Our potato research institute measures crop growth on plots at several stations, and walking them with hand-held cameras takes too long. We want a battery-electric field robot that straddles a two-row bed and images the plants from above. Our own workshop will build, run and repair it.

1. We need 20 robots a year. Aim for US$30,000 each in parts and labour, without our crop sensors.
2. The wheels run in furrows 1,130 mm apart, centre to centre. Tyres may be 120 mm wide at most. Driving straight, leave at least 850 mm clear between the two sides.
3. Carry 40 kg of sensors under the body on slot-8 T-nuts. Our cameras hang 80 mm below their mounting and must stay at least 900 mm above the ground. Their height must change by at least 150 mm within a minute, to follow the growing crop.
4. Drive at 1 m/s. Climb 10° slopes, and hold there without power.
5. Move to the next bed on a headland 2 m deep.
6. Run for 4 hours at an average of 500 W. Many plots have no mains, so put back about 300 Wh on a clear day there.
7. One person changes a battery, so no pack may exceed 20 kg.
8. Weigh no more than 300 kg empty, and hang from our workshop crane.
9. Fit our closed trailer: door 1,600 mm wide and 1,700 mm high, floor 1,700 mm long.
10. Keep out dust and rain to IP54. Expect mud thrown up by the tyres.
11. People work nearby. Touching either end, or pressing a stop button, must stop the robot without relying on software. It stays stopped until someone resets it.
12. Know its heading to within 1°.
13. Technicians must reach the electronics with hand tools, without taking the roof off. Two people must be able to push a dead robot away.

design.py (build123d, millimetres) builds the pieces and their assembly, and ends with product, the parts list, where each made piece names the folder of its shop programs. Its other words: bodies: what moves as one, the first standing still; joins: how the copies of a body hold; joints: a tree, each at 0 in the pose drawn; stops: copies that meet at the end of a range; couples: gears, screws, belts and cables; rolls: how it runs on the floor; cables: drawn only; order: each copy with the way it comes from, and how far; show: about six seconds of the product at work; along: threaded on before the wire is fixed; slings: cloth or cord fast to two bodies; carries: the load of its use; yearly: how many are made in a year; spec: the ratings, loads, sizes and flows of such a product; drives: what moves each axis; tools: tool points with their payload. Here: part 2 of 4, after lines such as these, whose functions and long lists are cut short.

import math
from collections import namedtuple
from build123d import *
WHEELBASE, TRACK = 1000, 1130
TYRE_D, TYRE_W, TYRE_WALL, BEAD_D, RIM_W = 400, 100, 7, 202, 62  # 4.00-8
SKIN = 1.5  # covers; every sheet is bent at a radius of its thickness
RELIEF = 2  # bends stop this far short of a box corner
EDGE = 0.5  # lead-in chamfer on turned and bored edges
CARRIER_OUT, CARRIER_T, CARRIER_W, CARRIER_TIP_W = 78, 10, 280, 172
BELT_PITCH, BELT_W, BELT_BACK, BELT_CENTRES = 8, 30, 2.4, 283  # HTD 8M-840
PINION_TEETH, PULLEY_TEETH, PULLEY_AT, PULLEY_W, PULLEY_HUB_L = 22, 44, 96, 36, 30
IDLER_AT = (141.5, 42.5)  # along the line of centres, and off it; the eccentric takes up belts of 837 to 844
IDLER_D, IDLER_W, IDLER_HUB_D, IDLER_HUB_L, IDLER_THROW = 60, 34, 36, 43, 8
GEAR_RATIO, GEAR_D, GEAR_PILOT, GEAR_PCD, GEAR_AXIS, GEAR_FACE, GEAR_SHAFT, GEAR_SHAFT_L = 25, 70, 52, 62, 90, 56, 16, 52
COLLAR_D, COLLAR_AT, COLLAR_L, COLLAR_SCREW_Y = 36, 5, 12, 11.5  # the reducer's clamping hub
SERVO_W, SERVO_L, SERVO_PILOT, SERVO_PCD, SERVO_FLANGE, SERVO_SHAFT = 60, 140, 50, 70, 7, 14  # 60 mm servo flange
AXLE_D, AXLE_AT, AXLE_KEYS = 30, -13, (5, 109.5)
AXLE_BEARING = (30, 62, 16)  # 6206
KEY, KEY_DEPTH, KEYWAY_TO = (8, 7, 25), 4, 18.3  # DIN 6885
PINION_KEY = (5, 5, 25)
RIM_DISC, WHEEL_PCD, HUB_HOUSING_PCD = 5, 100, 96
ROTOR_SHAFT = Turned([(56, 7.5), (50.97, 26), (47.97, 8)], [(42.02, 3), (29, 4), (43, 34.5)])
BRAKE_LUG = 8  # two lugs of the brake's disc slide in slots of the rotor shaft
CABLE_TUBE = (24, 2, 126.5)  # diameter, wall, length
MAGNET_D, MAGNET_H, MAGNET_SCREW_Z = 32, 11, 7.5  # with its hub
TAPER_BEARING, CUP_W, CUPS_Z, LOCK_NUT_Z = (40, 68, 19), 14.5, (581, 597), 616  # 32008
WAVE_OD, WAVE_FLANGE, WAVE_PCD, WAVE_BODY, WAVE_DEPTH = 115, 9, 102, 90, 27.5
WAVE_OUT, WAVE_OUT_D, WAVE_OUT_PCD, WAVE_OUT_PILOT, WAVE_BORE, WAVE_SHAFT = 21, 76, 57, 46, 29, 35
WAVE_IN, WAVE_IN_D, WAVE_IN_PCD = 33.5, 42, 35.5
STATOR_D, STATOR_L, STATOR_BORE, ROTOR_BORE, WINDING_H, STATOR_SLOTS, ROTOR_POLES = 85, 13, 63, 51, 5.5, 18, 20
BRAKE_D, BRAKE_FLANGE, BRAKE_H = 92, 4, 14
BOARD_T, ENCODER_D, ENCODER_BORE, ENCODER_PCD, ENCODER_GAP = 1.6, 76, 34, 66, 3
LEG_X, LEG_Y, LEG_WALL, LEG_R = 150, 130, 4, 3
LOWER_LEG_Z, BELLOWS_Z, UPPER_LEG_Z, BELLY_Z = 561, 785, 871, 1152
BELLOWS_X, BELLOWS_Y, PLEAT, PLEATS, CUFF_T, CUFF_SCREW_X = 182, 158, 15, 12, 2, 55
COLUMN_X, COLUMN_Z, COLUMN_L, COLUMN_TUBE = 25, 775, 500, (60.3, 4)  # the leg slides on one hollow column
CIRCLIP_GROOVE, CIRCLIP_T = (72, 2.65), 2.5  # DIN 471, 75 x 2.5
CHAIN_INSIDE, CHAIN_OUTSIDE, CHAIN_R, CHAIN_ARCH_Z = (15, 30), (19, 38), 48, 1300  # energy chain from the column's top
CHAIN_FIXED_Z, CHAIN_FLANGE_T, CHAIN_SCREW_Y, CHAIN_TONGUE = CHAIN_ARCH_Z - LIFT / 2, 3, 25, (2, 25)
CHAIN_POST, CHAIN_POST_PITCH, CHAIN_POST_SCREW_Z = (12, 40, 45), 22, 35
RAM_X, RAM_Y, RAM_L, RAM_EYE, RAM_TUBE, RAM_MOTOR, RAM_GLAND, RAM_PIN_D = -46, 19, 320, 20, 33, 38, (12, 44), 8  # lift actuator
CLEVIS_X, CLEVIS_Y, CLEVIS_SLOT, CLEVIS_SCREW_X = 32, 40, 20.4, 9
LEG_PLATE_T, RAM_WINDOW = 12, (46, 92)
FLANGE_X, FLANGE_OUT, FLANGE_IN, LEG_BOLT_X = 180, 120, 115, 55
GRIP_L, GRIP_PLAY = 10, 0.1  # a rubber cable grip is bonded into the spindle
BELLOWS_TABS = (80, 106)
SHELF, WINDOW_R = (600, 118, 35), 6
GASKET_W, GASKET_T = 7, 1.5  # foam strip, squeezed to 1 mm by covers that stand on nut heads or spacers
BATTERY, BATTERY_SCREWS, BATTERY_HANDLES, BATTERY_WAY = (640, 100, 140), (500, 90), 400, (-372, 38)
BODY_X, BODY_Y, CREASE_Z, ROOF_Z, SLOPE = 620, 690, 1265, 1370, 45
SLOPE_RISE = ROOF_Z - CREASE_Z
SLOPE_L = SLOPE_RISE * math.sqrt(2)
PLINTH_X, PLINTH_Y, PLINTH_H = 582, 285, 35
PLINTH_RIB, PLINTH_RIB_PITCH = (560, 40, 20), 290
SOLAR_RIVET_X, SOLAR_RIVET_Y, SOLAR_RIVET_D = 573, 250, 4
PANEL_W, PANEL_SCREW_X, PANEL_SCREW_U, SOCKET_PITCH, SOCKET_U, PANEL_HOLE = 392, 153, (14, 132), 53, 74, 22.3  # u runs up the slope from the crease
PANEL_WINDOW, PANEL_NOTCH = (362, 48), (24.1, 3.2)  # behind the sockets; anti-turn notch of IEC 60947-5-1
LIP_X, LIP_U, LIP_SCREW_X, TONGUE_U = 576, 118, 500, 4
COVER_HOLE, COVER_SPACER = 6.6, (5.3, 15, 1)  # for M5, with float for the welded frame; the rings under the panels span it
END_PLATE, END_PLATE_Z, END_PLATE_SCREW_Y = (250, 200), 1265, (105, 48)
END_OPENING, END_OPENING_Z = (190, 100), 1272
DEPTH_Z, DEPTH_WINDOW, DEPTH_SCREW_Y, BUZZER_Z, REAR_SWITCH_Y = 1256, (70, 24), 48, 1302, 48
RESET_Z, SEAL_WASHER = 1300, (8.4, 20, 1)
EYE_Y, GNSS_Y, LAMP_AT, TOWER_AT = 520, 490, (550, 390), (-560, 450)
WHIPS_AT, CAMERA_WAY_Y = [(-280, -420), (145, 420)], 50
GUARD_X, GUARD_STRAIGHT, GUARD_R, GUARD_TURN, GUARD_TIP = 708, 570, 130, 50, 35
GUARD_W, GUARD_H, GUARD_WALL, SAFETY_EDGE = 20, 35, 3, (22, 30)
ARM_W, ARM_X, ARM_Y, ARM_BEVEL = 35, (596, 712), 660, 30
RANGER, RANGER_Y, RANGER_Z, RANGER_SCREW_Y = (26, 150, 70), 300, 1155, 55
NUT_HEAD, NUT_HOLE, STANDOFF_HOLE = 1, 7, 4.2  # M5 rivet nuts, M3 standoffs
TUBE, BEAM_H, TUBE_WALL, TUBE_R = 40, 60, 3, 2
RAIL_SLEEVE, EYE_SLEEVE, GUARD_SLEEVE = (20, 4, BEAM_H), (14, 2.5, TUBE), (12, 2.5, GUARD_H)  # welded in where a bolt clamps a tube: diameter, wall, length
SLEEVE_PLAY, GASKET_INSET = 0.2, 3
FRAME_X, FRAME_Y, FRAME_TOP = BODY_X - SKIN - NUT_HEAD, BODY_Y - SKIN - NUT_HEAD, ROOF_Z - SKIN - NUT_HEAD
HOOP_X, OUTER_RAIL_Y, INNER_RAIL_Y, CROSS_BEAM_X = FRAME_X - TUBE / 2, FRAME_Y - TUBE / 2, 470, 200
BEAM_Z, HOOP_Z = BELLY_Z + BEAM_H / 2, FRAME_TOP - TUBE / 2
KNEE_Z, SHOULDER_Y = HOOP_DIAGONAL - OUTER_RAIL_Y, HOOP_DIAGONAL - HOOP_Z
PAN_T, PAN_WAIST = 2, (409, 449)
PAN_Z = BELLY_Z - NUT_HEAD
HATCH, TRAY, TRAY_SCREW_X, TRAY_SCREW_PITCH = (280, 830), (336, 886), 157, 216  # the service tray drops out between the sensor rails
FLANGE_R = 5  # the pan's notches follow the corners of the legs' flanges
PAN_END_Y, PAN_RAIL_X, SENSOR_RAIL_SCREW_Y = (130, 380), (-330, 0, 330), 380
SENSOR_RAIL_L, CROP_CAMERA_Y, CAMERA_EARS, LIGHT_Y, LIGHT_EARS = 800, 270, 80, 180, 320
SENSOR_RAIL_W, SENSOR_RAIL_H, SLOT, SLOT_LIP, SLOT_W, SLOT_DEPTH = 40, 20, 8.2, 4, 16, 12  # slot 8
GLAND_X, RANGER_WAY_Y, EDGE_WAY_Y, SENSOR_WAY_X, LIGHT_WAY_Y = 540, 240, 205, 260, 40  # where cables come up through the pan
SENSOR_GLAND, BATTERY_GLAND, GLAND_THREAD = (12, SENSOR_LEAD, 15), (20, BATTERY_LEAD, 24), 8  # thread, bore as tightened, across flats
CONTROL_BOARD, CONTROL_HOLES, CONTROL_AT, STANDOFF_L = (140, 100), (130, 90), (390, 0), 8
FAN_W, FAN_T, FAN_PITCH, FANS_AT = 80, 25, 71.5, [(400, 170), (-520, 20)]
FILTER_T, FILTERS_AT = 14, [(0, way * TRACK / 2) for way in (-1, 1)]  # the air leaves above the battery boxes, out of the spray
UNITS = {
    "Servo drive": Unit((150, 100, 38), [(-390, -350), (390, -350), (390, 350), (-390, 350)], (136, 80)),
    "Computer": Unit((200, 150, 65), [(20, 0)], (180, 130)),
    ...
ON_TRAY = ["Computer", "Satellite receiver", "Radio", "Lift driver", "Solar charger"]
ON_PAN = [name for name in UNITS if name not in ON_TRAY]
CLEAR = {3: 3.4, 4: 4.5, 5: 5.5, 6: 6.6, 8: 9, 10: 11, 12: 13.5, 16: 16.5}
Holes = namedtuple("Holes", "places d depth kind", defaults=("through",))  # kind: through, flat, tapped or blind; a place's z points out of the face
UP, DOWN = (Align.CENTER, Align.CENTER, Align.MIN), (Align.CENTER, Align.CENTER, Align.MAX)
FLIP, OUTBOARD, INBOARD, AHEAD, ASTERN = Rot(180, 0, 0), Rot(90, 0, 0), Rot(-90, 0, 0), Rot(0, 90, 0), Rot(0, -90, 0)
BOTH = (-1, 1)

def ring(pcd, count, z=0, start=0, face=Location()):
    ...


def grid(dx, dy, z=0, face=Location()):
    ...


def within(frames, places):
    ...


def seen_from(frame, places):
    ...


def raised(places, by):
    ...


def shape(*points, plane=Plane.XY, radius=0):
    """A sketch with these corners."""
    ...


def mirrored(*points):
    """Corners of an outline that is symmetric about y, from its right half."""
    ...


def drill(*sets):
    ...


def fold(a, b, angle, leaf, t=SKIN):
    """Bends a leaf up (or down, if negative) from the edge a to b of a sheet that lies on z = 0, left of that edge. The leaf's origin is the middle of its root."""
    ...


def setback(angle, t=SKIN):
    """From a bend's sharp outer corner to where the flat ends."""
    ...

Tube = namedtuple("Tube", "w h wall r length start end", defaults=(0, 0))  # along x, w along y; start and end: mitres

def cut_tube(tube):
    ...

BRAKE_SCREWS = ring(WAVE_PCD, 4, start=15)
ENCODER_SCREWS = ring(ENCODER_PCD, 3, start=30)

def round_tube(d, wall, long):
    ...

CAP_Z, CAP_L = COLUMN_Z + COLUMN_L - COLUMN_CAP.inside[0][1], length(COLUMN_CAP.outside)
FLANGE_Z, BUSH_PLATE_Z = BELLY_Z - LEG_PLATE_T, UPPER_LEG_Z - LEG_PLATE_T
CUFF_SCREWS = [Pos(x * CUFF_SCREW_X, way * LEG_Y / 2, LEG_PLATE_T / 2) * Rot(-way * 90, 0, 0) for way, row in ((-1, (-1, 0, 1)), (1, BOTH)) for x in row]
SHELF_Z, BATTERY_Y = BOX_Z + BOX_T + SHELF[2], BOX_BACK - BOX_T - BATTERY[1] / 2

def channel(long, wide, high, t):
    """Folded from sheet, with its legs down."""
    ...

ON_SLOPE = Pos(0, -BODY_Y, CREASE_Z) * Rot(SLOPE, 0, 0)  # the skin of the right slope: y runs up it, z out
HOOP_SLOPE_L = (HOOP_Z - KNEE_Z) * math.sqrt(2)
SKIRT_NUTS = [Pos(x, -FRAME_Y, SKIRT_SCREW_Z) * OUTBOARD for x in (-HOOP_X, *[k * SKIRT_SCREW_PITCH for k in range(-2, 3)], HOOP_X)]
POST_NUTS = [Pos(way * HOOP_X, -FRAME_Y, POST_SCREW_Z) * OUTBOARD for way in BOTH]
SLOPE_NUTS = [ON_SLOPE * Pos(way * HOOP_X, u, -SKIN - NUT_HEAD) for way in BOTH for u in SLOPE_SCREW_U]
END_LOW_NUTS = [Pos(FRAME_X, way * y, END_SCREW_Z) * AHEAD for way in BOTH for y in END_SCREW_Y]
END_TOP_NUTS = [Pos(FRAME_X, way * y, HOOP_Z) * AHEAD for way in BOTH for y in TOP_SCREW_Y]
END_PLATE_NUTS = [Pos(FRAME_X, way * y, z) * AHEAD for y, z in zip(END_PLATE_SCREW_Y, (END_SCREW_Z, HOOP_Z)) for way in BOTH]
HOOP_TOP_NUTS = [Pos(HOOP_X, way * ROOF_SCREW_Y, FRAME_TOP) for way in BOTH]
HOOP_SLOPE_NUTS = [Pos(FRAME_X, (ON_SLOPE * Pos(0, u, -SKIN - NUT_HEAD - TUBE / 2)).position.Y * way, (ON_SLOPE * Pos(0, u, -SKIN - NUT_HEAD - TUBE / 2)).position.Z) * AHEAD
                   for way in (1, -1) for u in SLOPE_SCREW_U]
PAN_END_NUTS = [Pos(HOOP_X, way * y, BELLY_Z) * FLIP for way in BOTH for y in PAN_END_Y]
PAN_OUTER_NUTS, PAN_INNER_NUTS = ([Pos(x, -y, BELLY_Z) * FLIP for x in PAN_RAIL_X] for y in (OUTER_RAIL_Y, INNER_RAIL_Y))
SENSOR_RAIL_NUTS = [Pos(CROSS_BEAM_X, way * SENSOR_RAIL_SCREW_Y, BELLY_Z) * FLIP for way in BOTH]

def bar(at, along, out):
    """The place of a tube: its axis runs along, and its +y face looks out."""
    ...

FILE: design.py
def sleeve_holes(places, sleeve):
    return Holes(places, sleeve[0] + SLEEVE_PLAY, sleeve[2])


def rail_bolt_holes(y):
    return [Pos(end * WHEELBASE / 2 + way * LEG_BOLT_X, -y, BELLY_Z + BEAM_H) for end in BOTH for way in BOTH]


GUARD_BOLT_X = GUARD_X - GUARD_R + math.sqrt(GUARD_R**2 - (ARM_Y - GUARD_STRAIGHT) ** 2)
ARM_AXIS_X = ARM_X[0] + ARM_W / 2 * math.tan(math.radians(ARM_BEVEL))
Member = namedtuple("Member", "tube place nuts holes", defaults=((), ()))  # a tube of the frame, in its first place
MEMBERS = {
    "Outer rail": Member(Tube(TUBE, BEAM_H, TUBE_WALL, TUBE_R, 2 * HOOP_X, -45, 45), bar((0, -OUTER_RAIL_Y, BEAM_Z), (1, 0, 0), (0, -1, 0)),
                         SKIRT_NUTS + PAN_OUTER_NUTS, [sleeve_holes(rail_bolt_holes(OUTER_RAIL_Y), RAIL_SLEEVE)]),
    "Inner rail": Member(Tube(TUBE, BEAM_H, TUBE_WALL, TUBE_R, 2 * HOOP_X - TUBE), Pos(0, -INNER_RAIL_Y, BEAM_Z),
                         PAN_INNER_NUTS, [sleeve_holes(rail_bolt_holes(INNER_RAIL_Y), RAIL_SLEEVE)]),
    "End beam": Member(Tube(TUBE, BEAM_H, TUBE_WALL, TUBE_R, 2 * OUTER_RAIL_Y, -45, 45), bar((HOOP_X, 0, BEAM_Z), (0, 1, 0), (1, 0, 0)), END_LOW_NUTS + END_PLATE_NUTS[:2] + PAN_END_NUTS),
    "Cross beam": Member(Tube(TUBE, BEAM_H, TUBE_WALL, TUBE_R, 2 * INNER_RAIL_Y - TUBE), bar((CROSS_BEAM_X, 0, BEAM_Z), (0, 1, 0), (1, 0, 0)), SENSOR_RAIL_NUTS),
    "Hoop post": Member(Tube(TUBE, TUBE, TUBE_WALL, TUBE_R, KNEE_Z - BELLY_Z - BEAM_H, 0, SLOPE / 2), bar((HOOP_X, -OUTER_RAIL_Y, (KNEE_Z + BELLY_Z + BEAM_H) / 2), (0, 0, 1), (0, -1, 0)), POST_NUTS[1:]),
    "Hoop slope": Member(Tube(TUBE, TUBE, TUBE_WALL, TUBE_R, HOOP_SLOPE_L, -SLOPE / 2, SLOPE / 2), bar((HOOP_X, -(OUTER_RAIL_Y + SHOULDER_Y) / 2, (KNEE_Z + HOOP_Z) / 2), (0, 1, 1), (0, -1, 1)),
                         SLOPE_NUTS[2:] + HOOP_SLOPE_NUTS[:2]),
    "Hoop top": Member(Tube(TUBE, TUBE, TUBE_WALL, TUBE_R, 2 * SHOULDER_Y, -SLOPE / 2, SLOPE / 2), bar((HOOP_X, 0, HOOP_Z), (0, 1, 0), (0, 0, 1)),
                       END_TOP_NUTS + END_PLATE_NUTS[2:] + HOOP_TOP_NUTS, [sleeve_holes([Pos(HOOP_X, way * EYE_Y, FRAME_TOP) for way in BOTH], EYE_SLEEVE)]),
    "Guard arm": Member(Tube(ARM_W, ARM_W, GUARD_WALL, TUBE_R, ARM_X[1] - ARM_AXIS_X, -ARM_BEVEL, 0), bar(((ARM_AXIS_X + ARM_X[1]) / 2, -ARM_Y, BELLY_Z - ARM_W / 2), (1, 0, 0), (0, 0, 1)),
                        (), [sleeve_holes([Pos(GUARD_BOLT_X, -ARM_Y, BELLY_Z)], GUARD_SLEEVE)]),
}


def member_holes(name):
    member = MEMBERS[name]
    holes = ([Holes(member.nuts, NUT_HOLE, member.tube.wall)] if member.nuts else []) + list(member.holes)
    return [row._replace(places=seen_from(member.place, row.places)) for row in holes]


def frame_member(name):
    with BuildPart() as member:
        cut_tube(MEMBERS[name].tube)
        drill(*member_holes(name))
    return member.part


def make_outer_rail():
    return frame_member("Outer rail")


def make_inner_rail():
    return frame_member("Inner rail")


def make_end_beam():
    return frame_member("End beam")


def make_cross_beam():
    return frame_member("Cross beam")


def make_hoop_post():
    return frame_member("Hoop post")


def make_hoop_slope():
    return frame_member("Hoop slope")


def make_hoop_top():
    return frame_member("Hoop top")


def make_guard_arm():
    return frame_member("Guard arm")


def make_rail_sleeve():
    return round_tube(*RAIL_SLEEVE)


def make_eye_sleeve():
    return round_tube(*EYE_SLEEVE)


def make_guard_sleeve():
    return round_tube(*GUARD_SLEEVE)


# ================================================================ guards
RANGER_NUTS = [Pos(GUARD_X - GUARD_W / 2, way * RANGER_Y + side * RANGER_SCREW_Y, 0) * ASTERN for way in BOTH for side in BOTH]
GUARD_BOLTS = [Pos(GUARD_BOLT_X, way * ARM_Y, GUARD_H / 2) for way in BOTH]
GUARD_HOLES = [sleeve_holes(GUARD_BOLTS, GUARD_SLEEVE), Holes(RANGER_NUTS, NUT_HOLE, GUARD_WALL)]
GUARD_END = Pos(GUARD_X - GUARD_R, GUARD_STRAIGHT) * Rot(0, 0, GUARD_TURN) * Pos(GUARD_R, GUARD_TIP)  # the left tip; y runs on along the tube


def guard_band(inner, outer):
    """The guard seen from above, between two offsets from its centre line."""
    with BuildSketch() as band:
        with BuildLine():
            tips = []
            for off in (inner, outer):
                bend, tip = (GUARD_END * Pos(off, -GUARD_TIP)).position, (GUARD_END * Pos(off, 0)).position
                Line((GUARD_X + off, 0), (GUARD_X + off, GUARD_STRAIGHT))
                TangentArc((GUARD_X + off, GUARD_STRAIGHT), bend, tangent=(0, 1))
                Line(bend, tip)
                tips.append(tip)
            Line(*tips)
            mirror(about=Plane.XZ)
        make_face()
    return band.sketch


def make_guard_tube():
    with BuildPart() as guard:
        extrude(guard_band(-GUARD_W / 2, GUARD_W / 2), amount=GUARD_H / 2, both=True)
        fillet([edge for edge in guard.edges() if edge.length > GUARD_W + 1 and abs(edge.center().Z) > 1], TUBE_R)
        extrude(guard_band(GUARD_WALL - GUARD_W / 2, GUARD_W / 2 - GUARD_WALL), amount=GUARD_H / 2 - GUARD_WALL, both=True, mode=Mode.SUBTRACT)
        drill(*GUARD_HOLES)
    return guard.part


# ================================================================ covers
SIDE_COVER_PLACE = Pos(0, SKIN - BODY_Y, 0) * OUTBOARD  # y is the height above the ground
END_COVER_PLACE = Plane((BODY_X - SKIN, 0, 0), x_dir=(0, 1, 0), z_dir=(1, 0, 0)).location
LIP_SCREWS = [ON_SLOPE * Pos(way * LIP_SCREW_X, PANEL_SCREW_U[1]) for way in BOTH]
PANEL_SCREWS = [Pos(k * PANEL_SCREW_X, u) for k in (-1, 0, 1) for u in PANEL_SCREW_U]
SIDE_SCREWS = raised(SKIRT_NUTS + POST_NUTS + SLOPE_NUTS, NUT_HEAD + SKIN)
END_SCREWS = raised(END_LOW_NUTS + END_TOP_NUTS + HOOP_SLOPE_NUTS, NUT_HEAD + SKIN)
SOCKETS = [Pos(k * SOCKET_PITCH, SOCKET_U) for k in range(-3, 4)]
SIDES = ENDS = [Location(), Rot(0, 0, 180)]  # right then left; front then rear
LIP_DEPTH = SKIN + NUT_HEAD  # the roof's lips lie flush with the hoops
LIP_ROOT_U = SLOPE_L - LIP_DEPTH - setback(SLOPE)
ROOF_NUTS = within(SIDES, raised(LIP_SCREWS + within([ON_SLOPE], PANEL_SCREWS), -LIP_DEPTH))
EYES = [Pos(end * HOOP_X, way * EYE_Y) for end in (1, -1) for way in BOTH]
GNSS = [Pos(0, way * GNSS_Y) for way in BOTH]
LAMPS = [Pos(LAMP_AT[0], way * LAMP_AT[1]) for way in BOTH]
WHIPS = [Pos(*at) for at in WHIPS_AT]
PLINTH_SLOPE_L = PLINTH_H * math.sqrt(2) - SKIN
ON_PLINTH_FRONT = Pos(PLINTH_X, 0, SKIN) * Rot(0, SLOPE, 0) * Pos(PLINTH_SLOPE_L / 2, 0)  # middle of the front bevel: x runs down it
CAMERA_SCREWS = grid(0, 24)
DEPTH_SCREWS = [Pos(way * DEPTH_SCREW_Y, DEPTH_Z) for way in BOTH]
SOLAR_WAY = (-500, 0)
SOLAR_RIVETS = [Pos(way * SOLAR_RIVET_X, k * SOLAR_RIVET_Y) for way in BOTH for k in (-1, 0, 1)]
ROOF_SCREWS = within(ENDS, raised(HOOP_TOP_NUTS, NUT_HEAD + SKIN))


def make_side_cover():
    """Skirt and slope in one piece, with a window behind the panel."""
    crease = CREASE_Z - setback(SLOPE)
    with BuildSketch() as slope:
        add(shape(*mirrored((BODY_X, 0), (BODY_X, SLOPE_L - setback(SLOPE) - 2.5))))
        with Locations((0, SOCKET_U - setback(SLOPE))):
            RectangleRounded(*PANEL_WINDOW, WINDOW_R, mode=Mode.SUBTRACT)
    with BuildPart() as cover:
        extrude(shape(*mirrored((BODY_X, BELLY_Z), (BODY_X, crease))), amount=SKIN, dir=(0, 0, 1))
        fold((BODY_X, crease), (-BODY_X, crease), -SLOPE, slope.sketch)
        drill(Holes(seen_from(SIDE_COVER_PLACE, SIDE_SCREWS + LIP_SCREWS + within([ON_SLOPE], PANEL_SCREWS)), COVER_HOLE, SKIN))
    return cover.part


def make_end_cover():
    half, top = BODY_Y - SKIN - 0.5, ROOF_Z - SKIN - 0.5
    diagonal = BODY_Y + CREASE_Z - (SKIN + 0.5) * math.sqrt(2)
    with BuildPart() as cover:
        with BuildSketch():
            add(shape(*mirrored((half, BELLY_Z + 0.5), (half, diagonal - half), (diagonal - top, top)), radius=2))
            with Locations((0, END_OPENING_Z)):
                RectangleRounded(*END_OPENING, WINDOW_R, mode=Mode.SUBTRACT)
        extrude(amount=SKIN)
        drill(Holes(seen_from(END_COVER_PLACE, END_SCREWS + raised(END_PLATE_NUTS, NUT_HEAD + SKIN)), COVER_HOLE, SKIN))
    return cover.part


def make_roof():
    """Its lips turn down under the side covers, with a tongue behind each panel."""
    edge, tongue = BODY_Y - SLOPE_RISE - LIP_DEPTH * math.sqrt(2) - setback(SLOPE), PANEL_W / 2
    with BuildSketch() as lip:
        add(shape(*mirrored((LIP_X, 0), (LIP_X, LIP_ROOT_U - LIP_U), (tongue, LIP_ROOT_U - LIP_U), (tongue, LIP_ROOT_U - TONGUE_U))))
        with Locations((0, LIP_ROOT_U - SOCKET_U)):
            RectangleRounded(*PANEL_WINDOW, WINDOW_R, mode=Mode.SUBTRACT)
    with BuildPart() as roof:
        with BuildSketch():
            Rectangle(2 * BODY_X, 2 * edge - 2)
            Rectangle(2 * LIP_X, 2 * edge)
            RectangleRounded(2 * PLINTH_X - 60, 2 * PLINTH_Y - 20, 20, mode=Mode.SUBTRACT)  # open under the plinth
            with Locations((PLINTH_X - 20, 0)):  # reaches the front camera
                RectangleRounded(70, 150, 10, mode=Mode.SUBTRACT)
            for places, d in ((EYES + LAMPS, CLEAR[8]), ([*GNSS, Pos(*TOWER_AT)], CLEAR[16]), (WHIPS, CLEAR[6])):
                with Locations(*places):
                    Circle(d / 2, mode=Mode.SUBTRACT)
        extrude(amount=SKIN)
        for way in BOTH:
            fold((way * LIP_X, way * edge), (-way * LIP_X, way * edge), -SLOPE, lip.sketch)
        drill(*[Holes(seen_from(Pos(0, 0, ROOF_Z - SKIN), places), d, SKIN) for places, d in ((ROOF_NUTS, NUT_HOLE), (ROOF_SCREWS, COVER_HOLE))])
    return roof.part


def make_plinth():
    """A shallow bevelled tray, upside down, that carries the solar panel. Its corners are welded shut with the roof, but drawn as folded"""
    x, y, down = PLINTH_X - setback(SLOPE), PLINTH_Y - setback(SLOPE), PLINTH_SLOPE_L - setback(SLOPE)
    corners = mirrored((x - RELIEF, -y), (x, RELIEF - y), (x, y - RELIEF), (x - RELIEF, y))
    with BuildPart() as plinth:
        with BuildSketch():
            add(shape(*corners))
            with Locations(SOLAR_WAY):
                Circle(15, mode=Mode.SUBTRACT)
        extrude(amount=SKIN)
        for k in (1, 3, 5, 7):
            a, b = corners[k], corners[(k + 1) % 8]
            half = math.dist(a, b) / 2
            flare = [(half + RELIEF + 0.8 + v / math.sqrt(2), v) for v in (3 * RELIEF, down)]
            fold(a, b, -SLOPE, shape(*mirrored((half, 0), *flare)))
        drill(Holes(within([ON_PLINTH_FRONT], CAMERA_SCREWS), CLEAR[4], SKIN), Holes([ON_PLINTH_FRONT * Pos(0, CAMERA_WAY_Y)], SENSOR_GLAND[0] + 0.2, SKIN),
              Holes(raised(SOLAR_RIVETS, SKIN), SOLAR_RIVET_D + 0.1, SKIN))
    return plinth.part


def make_plinth_rib():
    """Keeps the plinth's top flat under the cells."""
    return channel(*PLINTH_RIB, SKIN)


def panel_holes(places, notched=False):
    with BuildSketch() as holes:
        with Locations(*places):
            Circle(PANEL_HOLE / 2)
            if notched:
                Rectangle(PANEL_NOTCH[1], PANEL_NOTCH[0] - PANEL_HOLE / 2, align=(Align.CENTER, Align.MIN))
    return holes.sketch


def side_panel(holes):
    with BuildPart() as panel:
        with BuildSketch():
            add(shape(*mirrored((PANEL_W / 2, 1), (PANEL_W / 2, SLOPE_L - 2.5)), radius=12))
            with Locations(*PANEL_SCREWS):
                Circle(CLEAR[5] / 2, mode=Mode.SUBTRACT)
            add(holes, mode=Mode.SUBTRACT)
        extrude(amount=SKIN)
    return panel.part


def make_socket_panel():
    return side_panel(panel_holes(SOCKETS))


def make_stop_panel():
    return side_panel(panel_holes(SOCKETS[3:4], notched=True))


def end_plate_outline():
    with BuildSketch() as outline:
        with Locations((0, END_PLATE_Z)):
            RectangleRounded(*END_PLATE, 8)
        with Locations(*[(nut.position.Y, nut.position.Z) for nut in END_PLATE_NUTS]):
            Circle(COVER_HOLE / 2, mode=Mode.SUBTRACT)
    return outline.sketch


def make_front_plate():
    with BuildPart() as plate:
        with BuildSketch():
            add(end_plate_outline())
            with Locations((0, DEPTH_Z)):
                SlotOverall(*DEPTH_WINDOW, mode=Mode.SUBTRACT)
            with Locations(*DEPTH_SCREWS):
                Circle(CLEAR[4] / 2, mode=Mode.SUBTRACT)
            with Locations((0, BUZZER_Z)):
                Circle(PANEL_HOLE / 2, mode=Mode.SUBTRACT)
        extrude(amount=SKIN)
    return plate.part


def make_rear_plate():
    with BuildPart() as plate:
        with BuildSketch():
            add(end_plate_outline())
            add(panel_holes([(way * REAR_SWITCH_Y, END_OPENING_Z) for way in BOTH], notched=True), mode=Mode.SUBTRACT)
            add(panel_holes([(0, RESET_Z)]), mode=Mode.SUBTRACT)
        extrude(amount=SKIN)
    return plate.part


# ================================================================ belly
PAN_NUTS = within(ENDS, PAN_END_NUTS + PAN_OUTER_NUTS + PAN_INNER_NUTS)
PAN_UNIT_SCREWS, TRAY_UNIT_SCREWS = ([Pos(*at) * screw for name in row for at in UNITS[name].at for screw in grid(*UNITS[name].screws)] for row in (ON_PAN, ON_TRAY))
TRAY_SCREWS = [Pos(way * TRAY_SCREW_X, k * TRAY_SCREW_PITCH) for way in BOTH for k in range(-2, 3)] + grid(0, 4 * TRAY_SCREW_PITCH)
FAN_SCREWS = within([Pos(*at) for at in FANS_AT + FILTERS_AT], grid(FAN_PITCH, FAN_PITCH))
POST_X = COLUMN_X + 2 * CHAIN_R - (CHAIN_OUTSIDE[0] + CHAIN_POST[0]) / 2  # from the steering axis
POST_SCREWS = within(grid(WHEELBASE - 2 * POST_X, TRACK), grid(0, CHAIN_POST_PITCH))
CHAIN_POST_HOLES = [Holes(grid(0, CHAIN_POST_PITCH, face=FLIP), 4, 10, "blind"),
                    Holes([Pos(CHAIN_POST[0] / 2, way * CHAIN_POST_PITCH / 2, CHAIN_POST_SCREW_Z) * AHEAD for way in BOTH], 4, CHAIN_POST[0], "tapped")]
BOARD_SCREWS = grid(*CONTROL_HOLES) + grid(0, CONTROL_HOLES[1])
STANDOFFS = within([Pos(*CONTROL_AT)], BOARD_SCREWS)
SENSOR_GLANDS = [*grid(2 * GLAND_X, 2 * RANGER_WAY_Y), *within(ENDS, [Pos(GLAND_X, EDGE_WAY_Y)]),
                 *[Pos(x, way * y) for x, y in ((SENSOR_WAY_X, CROP_CAMERA_Y), (-SENSOR_WAY_X, LIGHT_WAY_Y)) for way in BOTH]]
BATTERY_GLANDS = within(SIDES, [Pos(0, -TRACK / 2) * Pos(*BATTERY_WAY)])
SENSOR_RAIL_Z = PAN_Z - PAN_T - SENSOR_RAIL_H
SENSOR_RAIL_OUTLINE = mirrored((SLOT / 2, 0), (SENSOR_RAIL_W / 2, 0), (SENSOR_RAIL_W / 2, SENSOR_RAIL_H)) + \
    [(-SLOT / 2, SLOT_LIP), (-SLOT_W / 2, SLOT_LIP), (-SLOT_W / 2, SLOT_DEPTH), (SLOT_W / 2, SLOT_DEPTH), (SLOT_W / 2, SLOT_LIP), (SLOT / 2, SLOT_LIP)]
SENSOR_RAIL_VOIDS = [[(way * x, y) for x, y in ((11, 3), (17, 3), (17, 17), (11, 17))] for way in BOTH]
SENSOR_RAIL_HOLES = [Holes(grid(2 * SENSOR_RAIL_SCREW_Y, 0, SENSOR_RAIL_H), CLEAR[5], SENSOR_RAIL_H - SLOT_DEPTH), Holes(grid(2 * SENSOR_RAIL_SCREW_Y, 0, face=FLIP), 10, SLOT_LIP)]


def make_belly_pan():
    """Carries the power electrics and spreads their heat. The fans blow filtered air in through it, which leaves by two exit filters."""
    with BuildPart() as pan:
        with BuildSketch():
            Rectangle(2 * FRAME_X, 2 * PAN_WAIST[1])
            Rectangle(2 * PAN_WAIST[0], 2 * FRAME_Y)
            fillet(vertices(), FLANGE_R + NUT_HEAD)
            RectangleRounded(*HATCH, WINDOW_R, mode=Mode.SUBTRACT)
            screws = [Pos(nut.position.X, nut.position.Y) for nut in PAN_NUTS + within(ENDS, SENSOR_RAIL_NUTS)]
            for places, d in ((screws, COVER_HOLE), (PAN_UNIT_SCREWS + FAN_SCREWS + POST_SCREWS, CLEAR[4]), (STANDOFFS, STANDOFF_HOLE), (TRAY_SCREWS, NUT_HOLE),
                              (SENSOR_GLANDS, SENSOR_GLAND[0] + 0.2), (BATTERY_GLANDS, BATTERY_GLAND[0] + 0.2)):
                with Locations(*places):
                    Circle(d / 2, mode=Mode.SUBTRACT)
            with Locations(*FANS_AT, *FILTERS_AT):  # air slots
                with GridLocations(0, 9, 1, 7):
                    SlotOverall(56, 5, mode=Mode.SUBTRACT)
        extrude(amount=PAN_T)
    return pan.part


def make_service_tray():
    """Brings computer, radio, receiver, lift driver and solar charger down with it; an arm then reaches every plug in the body."""
    with BuildPart() as tray:
        with BuildSketch():
            RectangleRounded(*TRAY, WINDOW_R)
            for places, d in ((TRAY_SCREWS, CLEAR[5]), (TRAY_UNIT_SCREWS, CLEAR[4])):
                with Locations(*places):
                    Circle(d / 2, mode=Mode.SUBTRACT)
        extrude(amount=PAN_T)
    return tray.part


def make_chain_post():
    """Holds the energy chain's fixed end high enough for the cables to turn under it."""
    with BuildPart() as post:
        Box(*CHAIN_POST, align=UP)
        drill(*CHAIN_POST_HOLES)
    return post.part


def make_sensor_rail():
    with BuildPart() as rail:
        with BuildSketch(Plane.YZ):
            add(shape(*SENSOR_RAIL_OUTLINE))
            for void in SENSOR_RAIL_VOIDS:
                add(shape(*void), mode=Mode.SUBTRACT)
        extrude(amount=SENSOR_RAIL_L / 2, both=True)
        drill(*SENSOR_RAIL_HOLES)
    return rail.part


def make_control_board():
    with BuildPart() as board:
        with BuildSketch():
            Rectangle(*CONTROL_BOARD)
            with Locations(*BOARD_SCREWS):
                Circle(1.6, mode=Mode.SUBTRACT)
        extrude(amount=BOARD_T)
    return board.part


# ================================================================ standard parts
CAP_HEADS = {3: (5.5, 2.5), 4: (7, 3), 5: (8.5, 4), 6: (10, 5), 8: (13, 6), 10: (16, 8)}  # ISO 4762: head, key
BUTTON_HEADS = {4: (7.6, 2.2, 2.5), 5: (9.5, 2.75, 3), 6: (10.5, 3.3, 4), 8: (14, 4.4, 5)}  # ISO 7380: head, height, key
HEX_HEADS = {10: (16, 6.4), 12: (18, 7.5)}  # ISO 4017: across flats, height


def hexagon(across, z, high, mode=Mode.ADD):
    with BuildSketch(Plane.XY.offset(z)) as sketch:
        RegularPolygon(across / 2, 6, major_radius=False)
    extrude(sketch.sketch, amount=high, mode=mode)


def disc(d, z, high, mode=Mode.ADD):
    with Locations((0, 0, z)):
        Cylinder(d / 2, high, align=UP, mode=mode)


def block(size, at=(0, 0, 0), mode=Mode.ADD):
    """A box that stands on this point."""
    with Locations(at):
        Box(*size, align=UP, mode=mode)


def lathed(*points):
    with BuildPart() as part:
        revolve(shape(*points, plane=Plane.XZ), Axis.Z)
    return part.part


def make_screw(standard, d, long):
    with BuildPart() as screw:
        disc(d, -long, long)
        if standard == "ISO4762":
            head, key = CAP_HEADS[d]
            disc(head, 0, d)
            hexagon(key, 0.45 * d, d, Mode.SUBTRACT)
        elif standard == "ISO7380":
            head, high, key = BUTTON_HEADS[d]
            with BuildSketch(Plane.XZ):
                with BuildLine():
                    Polyline((0.22 * head, high), (0, high), (0, 0), (head / 2, 0), (head / 2, 0.15 * high))
                    RadiusArc((head / 2, 0.15 * high), (0.22 * head, high), -0.6 * head)
                make_face()
            revolve(axis=Axis.Z)
            hexagon(key, 0.4 * high, high, Mode.SUBTRACT)
        else:
            hexagon(HEX_HEADS[d][0], 0, HEX_HEADS[d][1])
    return screw.part


def make_nut(d, across, high, collar=0):
    with BuildPart() as nut:
        hexagon(across, 0, high)
        if collar:  # nylon insert
            disc(0.9 * across, high, collar)
        disc(d, 0, high + collar, Mode.SUBTRACT)
    return nut.part


def make_sleeve(bore, d, high, edge=0):
    """Washers, spacers and other plain rings."""
    with BuildPart() as sleeve:
        disc(d, 0, high)
        disc(bore, 0, high, Mode.SUBTRACT)
        if edge:
            chamfer(sleeve.edges().filter_by(GeomType.CIRCLE), edge)
    return sleeve.part


def make_rivet_nut():
    return lathed((2.5, NUT_HEAD), (5, NUT_HEAD), (5, 0), (3.45, 0), (3.45, -12), (2.5, -12))

def make_cable_grip(hole, leads):
    """A slit rubber plug, bedded with its cables in silicone; it peels out when a cable is changed."""
    with BuildPart() as grip:
        disc(hole - GRIP_PLAY, 0, GRIP_L)
        drill(*[Holes([Pos(offset, 0, GRIP_L)], d, GRIP_L) for d, offset in leads])
    return grip.part


def make_grommet(hole, bore, sheet):
    with BuildPart() as grommet:
        for z in (-2, sheet):
            disc(hole + 4, z, 2)
        fillet(grommet.edges().filter_by(GeomType.CIRCLE), 0.8)
        disc(hole, 0, sheet)
        disc(bore, -2, sheet + 4, Mode.SUBTRACT)
    return grommet.part


def make_gland(d, bore, across):
    """Body, seal and dome nut; the thread points down from z = 0."""
    with BuildPart() as gland:
        disc(0.96 * across, 0, across + 6)
        fillet(gland.edges().group_by(Axis.Z)[-1], 0.2 * across)
        hexagon(across, 0, 4)
        hexagon(across, 6, across / 2)
        disc(d, -GLAND_THREAD, GLAND_THREAD)
        disc(bore, -GLAND_THREAD, 3 * across, Mode.SUBTRACT)
    return gland.part


def make_key(size):
    with BuildPart() as key:
        with BuildSketch(Plane.YZ):
            SlotOverall(size[2], size[0], rotation=90)
        extrude(amount=size[1])
    return key.part


def make_shoulder_screw():
    with BuildPart() as screw:
        disc(13, 0, 5.5)
        disc(RAM_PIN_D - 0.03, -CLEVIS_Y, CLEVIS_Y)
        disc(6, -CLEVIS_Y - 11, 11)
        hexagon(4, 2.5, 3, Mode.SUBTRACT)
    return screw.part


def make_dowel(d, long):
    return lathed((0, 0), (0.4 * d, 0), (d / 2, 0.1 * d), (d / 2, long - 0.1 * d), (0.4 * d, long), (0, long))


def make_set_screw(d, long):
    with BuildPart() as screw:
        disc(d, -long, long)
        hexagon(d / 2, -d / 2, d / 2, Mode.SUBTRACT)
    return screw.part


def make_blind_rivet():
    """Closed at its end, so that it lets no water by."""
    r = SOLAR_RIVET_D / 2
    return lathed((1, 1.4), (r, 1.4), (2 * r, 0.4), (2 * r, 0), (r, 0), (r, -9.5), (0, -9.5), (0, 0), (1, 0))


def make_circlip():
    inner, wide, gap = CIRCLIP_GROOVE[0] / 2, 7, 9
    with BuildPart() as clip:
        with BuildSketch():
            with Locations((0, 0.2 * wide)):
                Circle(inner + 0.8 * wide)
            with Locations((0, -inner)):
                Rectangle(gap + 12, 16)  # the lugs
            Circle(inner, mode=Mode.SUBTRACT)
            with Locations((0, -inner)):
                Rectangle(gap, 3 * wide, mode=Mode.SUBTRACT)
            with Locations(*[(way * (gap / 2 + 3), -inner - 4.5) for way in BOTH]):
                Circle(1.5, mode=Mode.SUBTRACT)
        extrude(amount=CIRCLIP_T)
    return clip.part


def make_slot_nut():
    with BuildPart() as nut:
        block((20, 13.5, 5.5))
        block((20, 7.8, 1.5), (0, 0, -1.5))
        disc(5, -1.5, 7, Mode.SUBTRACT)
    return nut.part


def make_eye_bolt():
    """The ring swivels on its bolt and turns into the sling's pull; both are drawn as one"""
    with BuildPart() as eye:
        disc(20, 0, 6)
        disc(8, -60, 60)
        with Locations(Pos(0, 0, 18) * OUTBOARD):
            Torus(14, 4)
    return eye.part


def make_shaft_seal(d, outer, wide):
    r, deep = d / 2, (outer - d) / 2
    case = [(0.93, 0), (1, 0.1), (1, 0.9), (0.93, 1), (0.76, 1), (0.72, 0.28)]
    lips = [(0.3, 0.28), (0.3, 0.95), (0.23, 0.95), (0, 0.72), (0.2, 0.28), (0, 0.1), (0, 0.04), (0.22, 0)]
    return lathed(*[(r + a * deep, b * wide) for a, b in case], *[(r + a * wide, b * wide) for a, b in lips])


def make_bearing_inner_ring():
    return make_sleeve(AXLE_BEARING[0], 40.4, AXLE_BEARING[2], 1)


def make_bearing_outer_ring():
    """With its balls and both seals."""
    outer, wide = AXLE_BEARING[1] / 2, AXLE_BEARING[2]
    return lathed((20.24, 0.5), (26, 0.5), (26, 0), (outer - 1, 0), (outer, 1), (outer, wide - 1), (outer - 1, wide), (26, wide), (26, wide - 0.5), (20.24, wide - 0.5))


def make_bearing_cup():
    outer = TAPER_BEARING[1] / 2
    return lathed((28.24, 0), (outer - 1, 0), (outer, 1), (outer, CUP_W), (31.82, CUP_W))


def make_bearing_cone():
    """The inner ring with its rollers."""
    bore, _, wide = TAPER_BEARING
    return lathed((bore / 2, 0), (23.5, 0), (23.5, 2.5), (28.81, 2.5), (31.98, 15.3), (26.5, 16), (26.5, wide), (bore / 2 + 1, wide), (bore / 2, wide - 1))


def make_lock_nut():
    with BuildPart() as nut:
        revolve(shape((20, 0), (25, 0), (29, 2), (29, 9), (20, 9), plane=Plane.XZ), Axis.Z)
        with PolarLocations(29, 4):
            Box(5, 6, 9, align=UP, mode=Mode.SUBTRACT)
    return nut.part


# ================================================================ wheel and its drive, as sold
def make_tyre():
    middle, tall = (TYRE_D + BEAD_D) / 4, (TYRE_D - BEAD_D) / 4
    r = tall * 0.94
    with BuildPart() as tyre:
        with BuildSketch(Plane.XZ):
            with Locations((middle, 0)):
                RectangleRounded(2 * tall, TYRE_W, r)
            with Locations((BEAD_D / 2 + 8, 0)):
                Rectangle(16, RIM_W)
            with Locations((middle, 0)):
                RectangleRounded(2 * (tall - TYRE_WALL), TYRE_W - TYRE_WALL * 1.4, (tall - TYRE_WALL) * 0.94, mode=Mode.SUBTRACT)
            with Locations((BEAD_D / 2 + 8, 0)):
                Rectangle(20, RIM_W - 26, mode=Mode.SUBTRACT)  # open between the beads
            with Locations(*[(BEAD_D / 2 + 4, way * RIM_W) for way in BOTH]):
                Rectangle(16, RIM_W, mode=Mode.SUBTRACT)  # room for the rim's flanges
            for way in BOTH:
                for turn in (7, 25, 43):  # tread grooves
                    with Locations((TYRE_D / 2 - r + r * math.cos(math.radians(turn)), way * (TYRE_W / 2 - r + r * math.sin(math.radians(turn))))):
                        Rectangle(0.7 * TYRE_WALL, 2.5, rotation=way * turn, mode=Mode.SUBTRACT)
        revolve(axis=Axis.Z)
    return tyre.part


def make_rim():
    """Two steel pressings, bolted together, with the valve."""
    r, half = BEAD_D / 2, RIM_W / 2
    side = [(25, RIM_DISC / 2 - 1), (26, RIM_DISC / 2), (r - 8, RIM_DISC / 2), (r - 2.5, 8), (r - 2.5, half + 2.5), (r + 11, half + 2.5), (r + 11, half), (r, half)]
    with BuildPart() as rim:
        revolve(shape(*side, *[(x, -z) for x, z in reversed(side)], plane=Plane.XZ), Axis.Z)
        with BuildSketch():
            with PolarLocations(80, 6, 30):
                RegularPolygon(6.5, 6, major_radius=False)
        extrude(amount=8, both=True)
        with Locations(Pos(r - 1, 0, -16) * Rot(0, -115, 0)):
            Cylinder(4, 24, align=UP)
        drill(Holes(ring(WHEEL_PCD, 4, RIM_DISC / 2, 45), CLEAR[12], RIM_DISC))
    return rim.part


def tip_radius(teeth):
    return teeth * BELT_PITCH / (2 * math.pi) - 0.69


def toothed(teeth, z, wide):
    with BuildSketch(Plane.XY.offset(z)) as sketch:
        Circle(tip_radius(teeth))
        with PolarLocations(tip_radius(teeth) - 0.8, teeth):
            Circle(2.7, mode=Mode.SUBTRACT)
    extrude(sketch.sketch, amount=wide)


def make_wheel_pulley():
    with BuildPart() as pulley:
        toothed(PULLEY_TEETH, 0, PULLEY_W)
        disc(88, PULLEY_HUB_L, PULLEY_W, Mode.SUBTRACT)
        disc(AXLE_D, 0, PULLEY_W, Mode.SUBTRACT)
        block((KEYWAY_TO, KEY[0], PULLEY_W), (KEYWAY_TO / 2, 0, 0), Mode.SUBTRACT)
    return pulley.part


def make_motor_pulley():
    with BuildPart() as pulley:
        toothed(PINION_TEETH, 0, PULLEY_W - 1)
        for z in (0, PULLEY_W - 2.5):
            disc(62, z, 1.5)
        disc(GEAR_SHAFT, 0, PULLEY_W, Mode.SUBTRACT)
        Box(GEAR_SHAFT / 2 + 2.3, PINION_KEY[0], PULLEY_W, align=(Align.MIN, Align.CENTER, Align.MIN), mode=Mode.SUBTRACT)
    return pulley.part


def belt_spans(back):
    """Start and end of each straight, clockwise from the wheel's pulley, at this depth in the belt. The idler bends it the other way."""
    wheels = [(Vector(0, 0), tip_radius(PULLEY_TEETH) + back), (Vector(*IDLER_AT), back - BELT_BACK - IDLER_D / 2), (Vector(BELT_CENTRES, 0), tip_radius(PINION_TEETH) + back)]
    spans = []
    for (a, from_r), (b, to_r) in zip(wheels, wheels[1:] + wheels[:1]):
        normal = (b - a).normalized().rotate(Axis.Z, math.degrees(math.acos((from_r - to_r) / (b - a).length)))
        spans.append((a + normal * from_r, b + normal * to_r))
    return spans


def make_belt():
    """The wheel's pulley is at the origin and the motor's along x. Teeth are drawn on the free spans only"""
    with BuildPart() as belt:
        with BuildSketch():
            for back, mode in ((BELT_BACK, Mode.ADD), (0, Mode.SUBTRACT)):
                spans = belt_spans(back)
                with BuildLine():
                    for (start, end), (onward, _) in zip(spans, spans[1:] + spans[:1]):
                        Line(start, end)
                        TangentArc(end, onward, tangent=end - start)
                make_face(mode=mode)
            for start, end in belt_spans(-0.8):
                with Locations(*[start + (end - start).normalized() * (k * BELT_PITCH) for k in range(3, int((end - start).length / BELT_PITCH) - 1)]):
                    Circle(2.5)
        extrude(amount=BELT_W)
    return belt.part


def make_idler_hub():
    """A key in its socket turns it about the screw until the belt is tight."""
    with BuildPart() as hub:
        disc(IDLER_HUB_D, 0, IDLER_HUB_L)
        with BuildSketch(Plane.XY.offset(IDLER_HUB_L)):
            with Locations((-IDLER_THROW, 0)):
                RegularPolygon(4, 6, major_radius=False)
        extrude(amount=-10, mode=Mode.SUBTRACT)
        drill(Holes([Pos(IDLER_THROW, 0, IDLER_HUB_L)], 8.4, IDLER_HUB_L))
    return hub.part


def make_idler_roller():
    return make_sleeve(IDLER_HUB_D + 0.06, IDLER_D, IDLER_W, 1)


GEAR_INPUT = Pos(-GEAR_FACE, 0, -GEAR_AXIS) * AHEAD  # the motor's face; z points into the reducer
GEAR_SHOULDER, GEAR_KEY_AT = PULLEY_AT - CARRIER_OUT, 35
BEVEL = (9.5, 15)  # the mitre gears' pitch cones, from their apex
COLLAR_SCREW = Pos(-5, COLLAR_SCREW_Y, COLLAR_AT + COLLAR_L / 2) * ASTERN
COLLAR_THREAD = Holes([COLLAR_SCREW * Pos(0, 0, -6)], 4, 10)
GEAR_HOLES = [Holes(ring(GEAR_PCD, 4, start=45), 5, 12), Holes(within([GEAR_INPUT], ring(SERVO_PCD, 4, 0, 45, FLIP)), 5, 11)]


def make_gear_case():
    """Planetary stages under the mounting face on z = 0, the bevel stage below them."""
    with BuildPart() as case:
        disc(GEAR_PILOT - 0.02, 0, 5)
        chamfer(case.edges().group_by(Axis.Z)[-1], EDGE)
        disc(GEAR_D, -GEAR_AXIS, GEAR_AXIS)
        block((GEAR_D, GEAR_D, GEAR_D), (0, 0, -GEAR_AXIS - GEAR_D / 2))
        with Locations(GEAR_INPUT):
            Box(SERVO_W, SERVO_W, 12, align=UP)
            Cylinder(26, GEAR_FACE, align=UP)
            Cylinder(SERVO_PILOT / 2, 3.5, align=UP, mode=Mode.SUBTRACT)
            Cylinder(COLLAR_D / 2 + 2, COLLAR_AT + COLLAR_L + 1, align=UP, mode=Mode.SUBTRACT)
            Cylinder(12.05, GEAR_FACE, align=UP, mode=Mode.SUBTRACT)
        disc(18.1, -GEAR_AXIS - 24, GEAR_AXIS + 29, Mode.SUBTRACT)
        block((2 * BEVEL[1] + 2,) * 3, (0, 0, -GEAR_AXIS - BEVEL[1] - 1), Mode.SUBTRACT)
        drill(*GEAR_HOLES, Holes([GEAR_INPUT * COLLAR_SCREW * Pos(0, 0, 30)], 8, 30))  # a key reaches the clamp screw
    return case.part


def make_gear_output():
    with BuildPart() as shaft:
        disc(18, -GEAR_AXIS - 23, GEAR_AXIS + 23 + GEAR_SHOULDER)
        with Locations((0, 0, BEVEL[0] - GEAR_AXIS)):
            Cone(BEVEL[0] - 0.1, BEVEL[1] - 0.1, BEVEL[1] - BEVEL[0], align=UP)
        disc(GEAR_SHAFT, GEAR_SHOULDER, GEAR_SHAFT_L - GEAR_SHOULDER)
        add(Pos(GEAR_SHAFT / 2 - 3, 0, GEAR_KEY_AT) * make_key(PINION_KEY), mode=Mode.SUBTRACT)
        disc(5, GEAR_SHAFT_L - 12.5, 12.5, Mode.SUBTRACT)
    return shaft.part


def make_gear_input():
    """The slit hub that clamps the motor's shaft, with its mitre gear."""
    with BuildPart() as hub:
        disc(COLLAR_D, COLLAR_AT, COLLAR_L)
        disc(24, COLLAR_AT, GEAR_FACE - BEVEL[1] - COLLAR_AT)
        with Locations(Pos(0, 0, GEAR_FACE - BEVEL[0]) * FLIP):
            Cone(BEVEL[0] - 0.1, BEVEL[1] - 0.1, BEVEL[1] - BEVEL[0], align=UP)
        disc(SERVO_SHAFT, COLLAR_AT, 26, Mode.SUBTRACT)
        block((2, COLLAR_D, 26), (0, COLLAR_D / 2, COLLAR_AT), Mode.SUBTRACT)
        drill(COLLAR_THREAD, Holes([COLLAR_SCREW], CLEAR[4], 5), Holes(raised([COLLAR_SCREW], 15), 7.5, 15))
    return hub.part


SERVO_PLUGS = [(-16, -75), (16, -120)]  # power, then encoder and brake: along the flange's side, and back from its face


def make_servo_case():
    """Winding, brake and encoder, one behind the other under the flange on z = 0."""
    with BuildPart() as case:
        with BuildSketch():
            Rectangle(SERVO_W, SERVO_W)
            with PolarLocations(SERVO_PCD / 2 + 6, 4, 45):
                SlotCenterToCenter(12, 11, mode=Mode.SUBTRACT)
        extrude(amount=-SERVO_L)
        block((SERVO_W, SERVO_W, SERVO_FLANGE), (0, 0, -SERVO_FLANGE))
        disc(SERVO_PILOT, 0, 3)
        for x, z in SERVO_PLUGS:
            block((16, 14, 20), (x, SERVO_W / 2 + 7, z - 20))
        block((10, 14, 12), (SERVO_W / 2 + 5, 0, -100))  # the brake's release lever, on its pivot
        block((4, 10, 45), (SERVO_W / 2 + 8, 0, -SERVO_L))
        disc(SERVO_SHAFT + 0.1, -125, 128, Mode.SUBTRACT)
        disc(33, -75, 60, Mode.SUBTRACT)
        drill(Holes(ring(SERVO_PCD, 4, start=45), CLEAR[5], SERVO_FLANGE))
    return case.part


def make_servo_rotor():
    with BuildPart() as rotor:
        disc(SERVO_SHAFT, -124.9, 154.9)
        disc(32, -74.5, 59)
    return rotor.part


# ================================================================ steering drive, as sold
WAVE_OUT_HOLES, WAVE_IN_HOLES = Holes(ring(WAVE_OUT_PCD, 12, WAVE_OUT), 4, 6), Holes(ring(WAVE_IN_PCD, 6, -WAVE_IN, face=FLIP), 3, 4.5)
BRAKE_HOLES = Holes(raised(ENCODER_SCREWS, BRAKE_H), 3, 5)


def make_wave_housing():
    with BuildPart() as case:
        disc(WAVE_BODY, -WAVE_DEPTH, WAVE_DEPTH + WAVE_OUT - 1)
        chamfer(case.edges().filter_by(GeomType.CIRCLE), 0.8)
        disc(WAVE_OD, 0, WAVE_FLANGE)
        disc(WAVE_OUT_D + 0.9, 2, WAVE_OUT, Mode.SUBTRACT)
        disc(WAVE_SHAFT + 0.9, -WAVE_DEPTH, WAVE_DEPTH + 2, Mode.SUBTRACT)
        drill(Holes(ring(WAVE_PCD, 12, WAVE_FLANGE), CLEAR[4], WAVE_FLANGE))
    return case.part


def make_wave_output():
    with BuildPart() as output:
        disc(WAVE_OUT_D, 2.3, WAVE_OUT - 2.3)
        disc(WAVE_SHAFT + 0.9, 0, WAVE_OUT, Mode.SUBTRACT)
        disc(WAVE_OUT_PILOT, WAVE_OUT - 4, 4, Mode.SUBTRACT)
        drill(WAVE_OUT_HOLES)
    return output.part


def make_wave_input():
    with BuildPart() as shaft:
        disc(WAVE_SHAFT, -WAVE_IN, WAVE_IN + WAVE_OUT + 1)
        disc(WAVE_IN_D, -WAVE_IN, WAVE_IN - WAVE_DEPTH - 0.4)
        chamfer(shaft.edges().group_by(Axis.Z)[0], EDGE)
        disc(WAVE_BORE, -WAVE_IN, WAVE_IN + WAVE_OUT + 1, Mode.SUBTRACT)
        drill(WAVE_IN_HOLES)
    return shaft.part


def make_stator():
    with BuildPart() as stack:
        disc(STATOR_D, 0, STATOR_L)
        chamfer(stack.edges().filter_by(GeomType.CIRCLE), EDGE)
        disc(STATOR_BORE, 0, STATOR_L, Mode.SUBTRACT)
        with PolarLocations(STATOR_BORE / 2, STATOR_SLOTS):
            Box(2.4, 1.2, STATOR_L, align=UP, mode=Mode.SUBTRACT)
    return stack.part


def make_windings():
    outer, inner = STATOR_D - 4.4, STATOR_BORE + 2.6
    with BuildPart() as windings:
        for z in (-WINDING_H, STATOR_L):
            disc(outer, z, WINDING_H)
            disc(inner, z, WINDING_H, Mode.SUBTRACT)
        with Locations((0, 0, STATOR_L + WINDING_H)):
            with PolarLocations((outer + inner) / 4, STATOR_SLOTS):
                Box(12, 1, 1.5 * WINDING_H, mode=Mode.SUBTRACT)  # between the coils
    return windings.part


def make_rotor():
    outer = STATOR_BORE - 1.2
    with BuildPart() as rotor:
        add(Pos(0, 0, -2) * make_sleeve(ROTOR_BORE, outer, STATOR_L + 4, EDGE))
        with Locations((0, 0, -2)):
            with PolarLocations(outer / 2, ROTOR_POLES):
                Box(6, 0.5, STATOR_L + 4, align=UP, mode=Mode.SUBTRACT)  # between the magnets
    return rotor.part


def make_brake():
    with BuildPart() as brake:
        disc(WAVE_OD, 0, BRAKE_FLANGE)
        disc(BRAKE_D, 0, BRAKE_H)
        disc(56, 0, BRAKE_H, Mode.SUBTRACT)
        disc(79, BRAKE_FLANGE, 2.2, Mode.SUBTRACT)
        drill(Holes(raised(BRAKE_SCREWS, BRAKE_FLANGE), CLEAR[4], BRAKE_FLANGE), BRAKE_HOLES)
    return brake.part


def make_brake_disc():
    with BuildPart() as rotor:
        disc(54, 1, 7)
        disc(78, BRAKE_FLANGE + 0.1, 2)
        disc(48.03, 0, 8, Mode.SUBTRACT)
        block((50, BRAKE_LUG - 0.06, 5), (0, 0, 3))
        disc(ROTOR_SHAFT.inside[-1][0], 0, 8, Mode.SUBTRACT)
    return rotor.part


MAGNET_HOLE = Holes(ring(MAGNET_D, 1, MAGNET_SCREW_Z, 90, AHEAD), 3, (MAGNET_D - CABLE_TUBE[0]) / 2 + 1)


def make_encoder_magnet():
    """The ring magnet lies level with the sensor; a set screw holds its hub on the cable tube."""
    with BuildPart() as magnet:
        add(make_sleeve(CABLE_TUBE[0] + 0.05, MAGNET_D, MAGNET_H))
        drill(MAGNET_HOLE)
    return magnet.part


# ================================================================ lift, as sold
RAM_GEAR = (14, 30)  # the gearbox starts this far from the rear pin, and is this high


def make_ram_housing():
    """The rear pin lies along y at the origin; the rod leaves along z."""
    low, high = RAM_GEAR
    with BuildPart() as housing:
        with BuildSketch(Plane.XY.offset(low)):
            with Locations((0, RAM_MOTOR / 2)):
                SlotCenterToCenter(RAM_MOTOR, RAM_MOTOR + 5, rotation=90)
        extrude(amount=high)
        block((RAM_EYE, RAM_EYE, low))
        disc(RAM_TUBE, low, RAM_L - 17 - low)
        disc(RAM_TUBE + 3, RAM_L - 31, 14)
        with Locations((0, RAM_MOTOR, low + high)):
            Cylinder(RAM_MOTOR / 2 - 2, 58, align=UP)
        with Locations((*RAM_GLAND, low)):
            Cylinder(5, 11, align=DOWN)  # cable gland
        with Locations(OUTBOARD):
            Cylinder(RAM_EYE / 2, RAM_EYE)
            Cylinder(RAM_PIN_D / 2 + 0.05, RAM_EYE, mode=Mode.SUBTRACT)
        disc(RAM_EYE + 0.3, low + high - 2, RAM_L, Mode.SUBTRACT)
    return housing.part


def make_ram_rod():
    with BuildPart() as rod:
        disc(RAM_EYE, sum(RAM_GEAR), RAM_L + RAM_EYE / 2 - sum(RAM_GEAR))
        with Locations(Pos(0, 0, RAM_L) * OUTBOARD):
            Cylinder(RAM_PIN_D / 2 + 0.05, 2 * RAM_EYE, mode=Mode.SUBTRACT)
    return rod.part


def chain_section():
    with BuildSketch() as section:
        Rectangle(*CHAIN_OUTSIDE)
        Rectangle(*CHAIN_INSIDE, mode=Mode.SUBTRACT)
    return section.sketch


def make_chain_end():
    """The moving end link, with its flange."""
    with BuildPart() as end:
        with BuildSketch():
            Rectangle(CHAIN_OUTSIDE[0], 2 * CHAIN_SCREW_Y + 10)
            Rectangle(*CHAIN_INSIDE, mode=Mode.SUBTRACT)
        extrude(amount=CHAIN_FLANGE_T)
        extrude(chain_section(), amount=CHAIN_ARCH_Z - CAP_Z - CAP_L)
        drill(Holes(grid(0, 2 * CHAIN_SCREW_Y, CHAIN_FLANGE_T), CLEAR[4], CHAIN_FLANGE_T))
    return end.part


CHAIN_FOOT = Pos(2 * CHAIN_R - CHAIN_OUTSIDE[0] / 2, 0, CHAIN_FIXED_Z - CHAIN_ARCH_Z)  # the root of the fixed end's tongue
CHAIN_SCREWS = [Pos(CHAIN_TONGUE[0], way * CHAIN_POST_PITCH / 2, PAN_Z + CHAIN_POST_SCREW_Z - CHAIN_FIXED_Z) * AHEAD for way in BOTH]


def make_chain():
    """Arch and fixed leg with the body lowered; as the body rises the arch rolls down by half the lift. Its links are drawn as one"""
    thick, long = CHAIN_TONGUE
    with BuildPart() as chain:
        revolve(chain_section(), Axis((CHAIN_R, 0, 0), (0, 1, 0)), 180)
        extrude(Pos(2 * CHAIN_R, 0) * chain_section(), amount=CHAIN_FIXED_Z - CHAIN_ARCH_Z)
        with Locations(CHAIN_FOOT):
            Box(thick, CHAIN_OUTSIDE[1], long, align=(Align.MIN, Align.CENTER, Align.MAX))
        drill(Holes(within([CHAIN_FOOT], CHAIN_SCREWS), CLEAR[4], thick))
    return chain.part


def make_bellows():
    """Pleats on a flat foot, with a cuff round the upper leg."""
    low, high = CUFF_T, BUSH_PLATE_Z - BELLOWS_Z
    with BuildPart() as bellows:
        for wall, mode in ((0, Mode.ADD), (2 * CUFF_T, Mode.SUBTRACT)):
            for k in range(2 * PLEATS + 1):
                inset = wall + 2 * PLEAT * (k % 2)
                with BuildSketch(Plane.XY.offset(low + (high - CUFF_T - low) * k / (2 * PLEATS))):
                    Rectangle(BELLOWS_X - inset, BELLOWS_Y - inset)
            loft(ruled=True, mode=mode)
        with BuildSketch():
            Rectangle(BELLOWS_X, BELLOWS_Y)
            Rectangle(LEG_X - 12, LEG_Y - 14, mode=Mode.SUBTRACT)
            with Locations(*grid(*BELLOWS_TABS)):
                Rectangle(14, 14)
                Circle(CLEAR[4] / 2, mode=Mode.SUBTRACT)
        extrude(amount=CUFF_T)
        block((BELLOWS_X, BELLOWS_Y, CUFF_T), (0, 0, high - CUFF_T))
        block((LEG_X + 2 * CUFF_T, LEG_Y + 2 * CUFF_T, LEG_PLATE_T), (0, 0, high))
        block((LEG_X, LEG_Y, LEG_PLATE_T + CUFF_T), (0, 0, high - CUFF_T), Mode.SUBTRACT)
        drill(Holes(within([Pos(0, 0, high)], raised(CUFF_SCREWS, CUFF_T)), CLEAR[4], CUFF_T))
    return bellows.part


# ================================================================ electrics and fittings, as sold
BATTERY_HOLES = Holes(within([Pos(0, BATTERY[1] / 2) * INBOARD], grid(*BATTERY_SCREWS)), 6, 12)
CAMERA_HOLES, DEPTH_HOLES = Holes(grid(0, 24, face=FLIP), 4, 8), Holes(grid(2 * DEPTH_SCREW_Y, 0), 4, 8)
FAN_HOLES = Holes(grid(FAN_PITCH, FAN_PITCH, face=FLIP), 4, 12)
PLUG_H, CAMERA_W = 10, 40


def unit_holes(name):
    return Holes(grid(*UNITS[name].screws, face=FLIP), 4, 8)


def make_unit(name):
    """A ribbed case with one long socket along the middle of its top."""
    long, wide, high = UNITS[name].size
    with BuildPart() as unit:
        block((long, wide, high))
        if wide >= 80:
            with Locations(*[(0, way * (wide / 2 - 8 * k), high - 8) for way in BOTH for k in (1, 2, 3)]):
                Box(long, 4, 8, align=UP, mode=Mode.SUBTRACT)
        block((long - 10, 18, PLUG_H), (0, 0, high))
        block((long - 14, 14, PLUG_H), (0, 0, high + 3), Mode.SUBTRACT)
        drill(unit_holes(name))
    return unit.part


def make_battery():
    with BuildPart() as battery:
        Box(*BATTERY)
        chamfer(battery.edges().filter_by(Axis.X), 3)
        with Locations((-BATTERY[0] / 2, BATTERY_WAY[1] - BATTERY_Y, 30)):
            Box(20, 36, 24)  # power socket
        with Locations(*[(way * BATTERY_HANDLES / 2, -BATTERY[1] / 2, 0) for way in BOTH]):  # strap handles, lying flat
            Box(130, 18, 25, align=(Align.CENTER, Align.MAX, Align.CENTER))
            Box(110, 15, 25, align=(Align.CENTER, Align.MAX, Align.CENTER), mode=Mode.SUBTRACT)
        drill(BATTERY_HOLES)
    return battery.part


def make_window_gasket(window):
    with BuildPart() as gasket:
        with BuildSketch():
            RectangleRounded(*[side + 2 * GASKET_W for side in window], WINDOW_R + GASKET_W)
            RectangleRounded(*window, WINDOW_R, mode=Mode.SUBTRACT)
        extrude(amount=GASKET_T)
    return gasket.part


def make_strip_gasket(long):
    with BuildPart() as gasket:
        block((long, GASKET_W, GASKET_T))
    return gasket.part
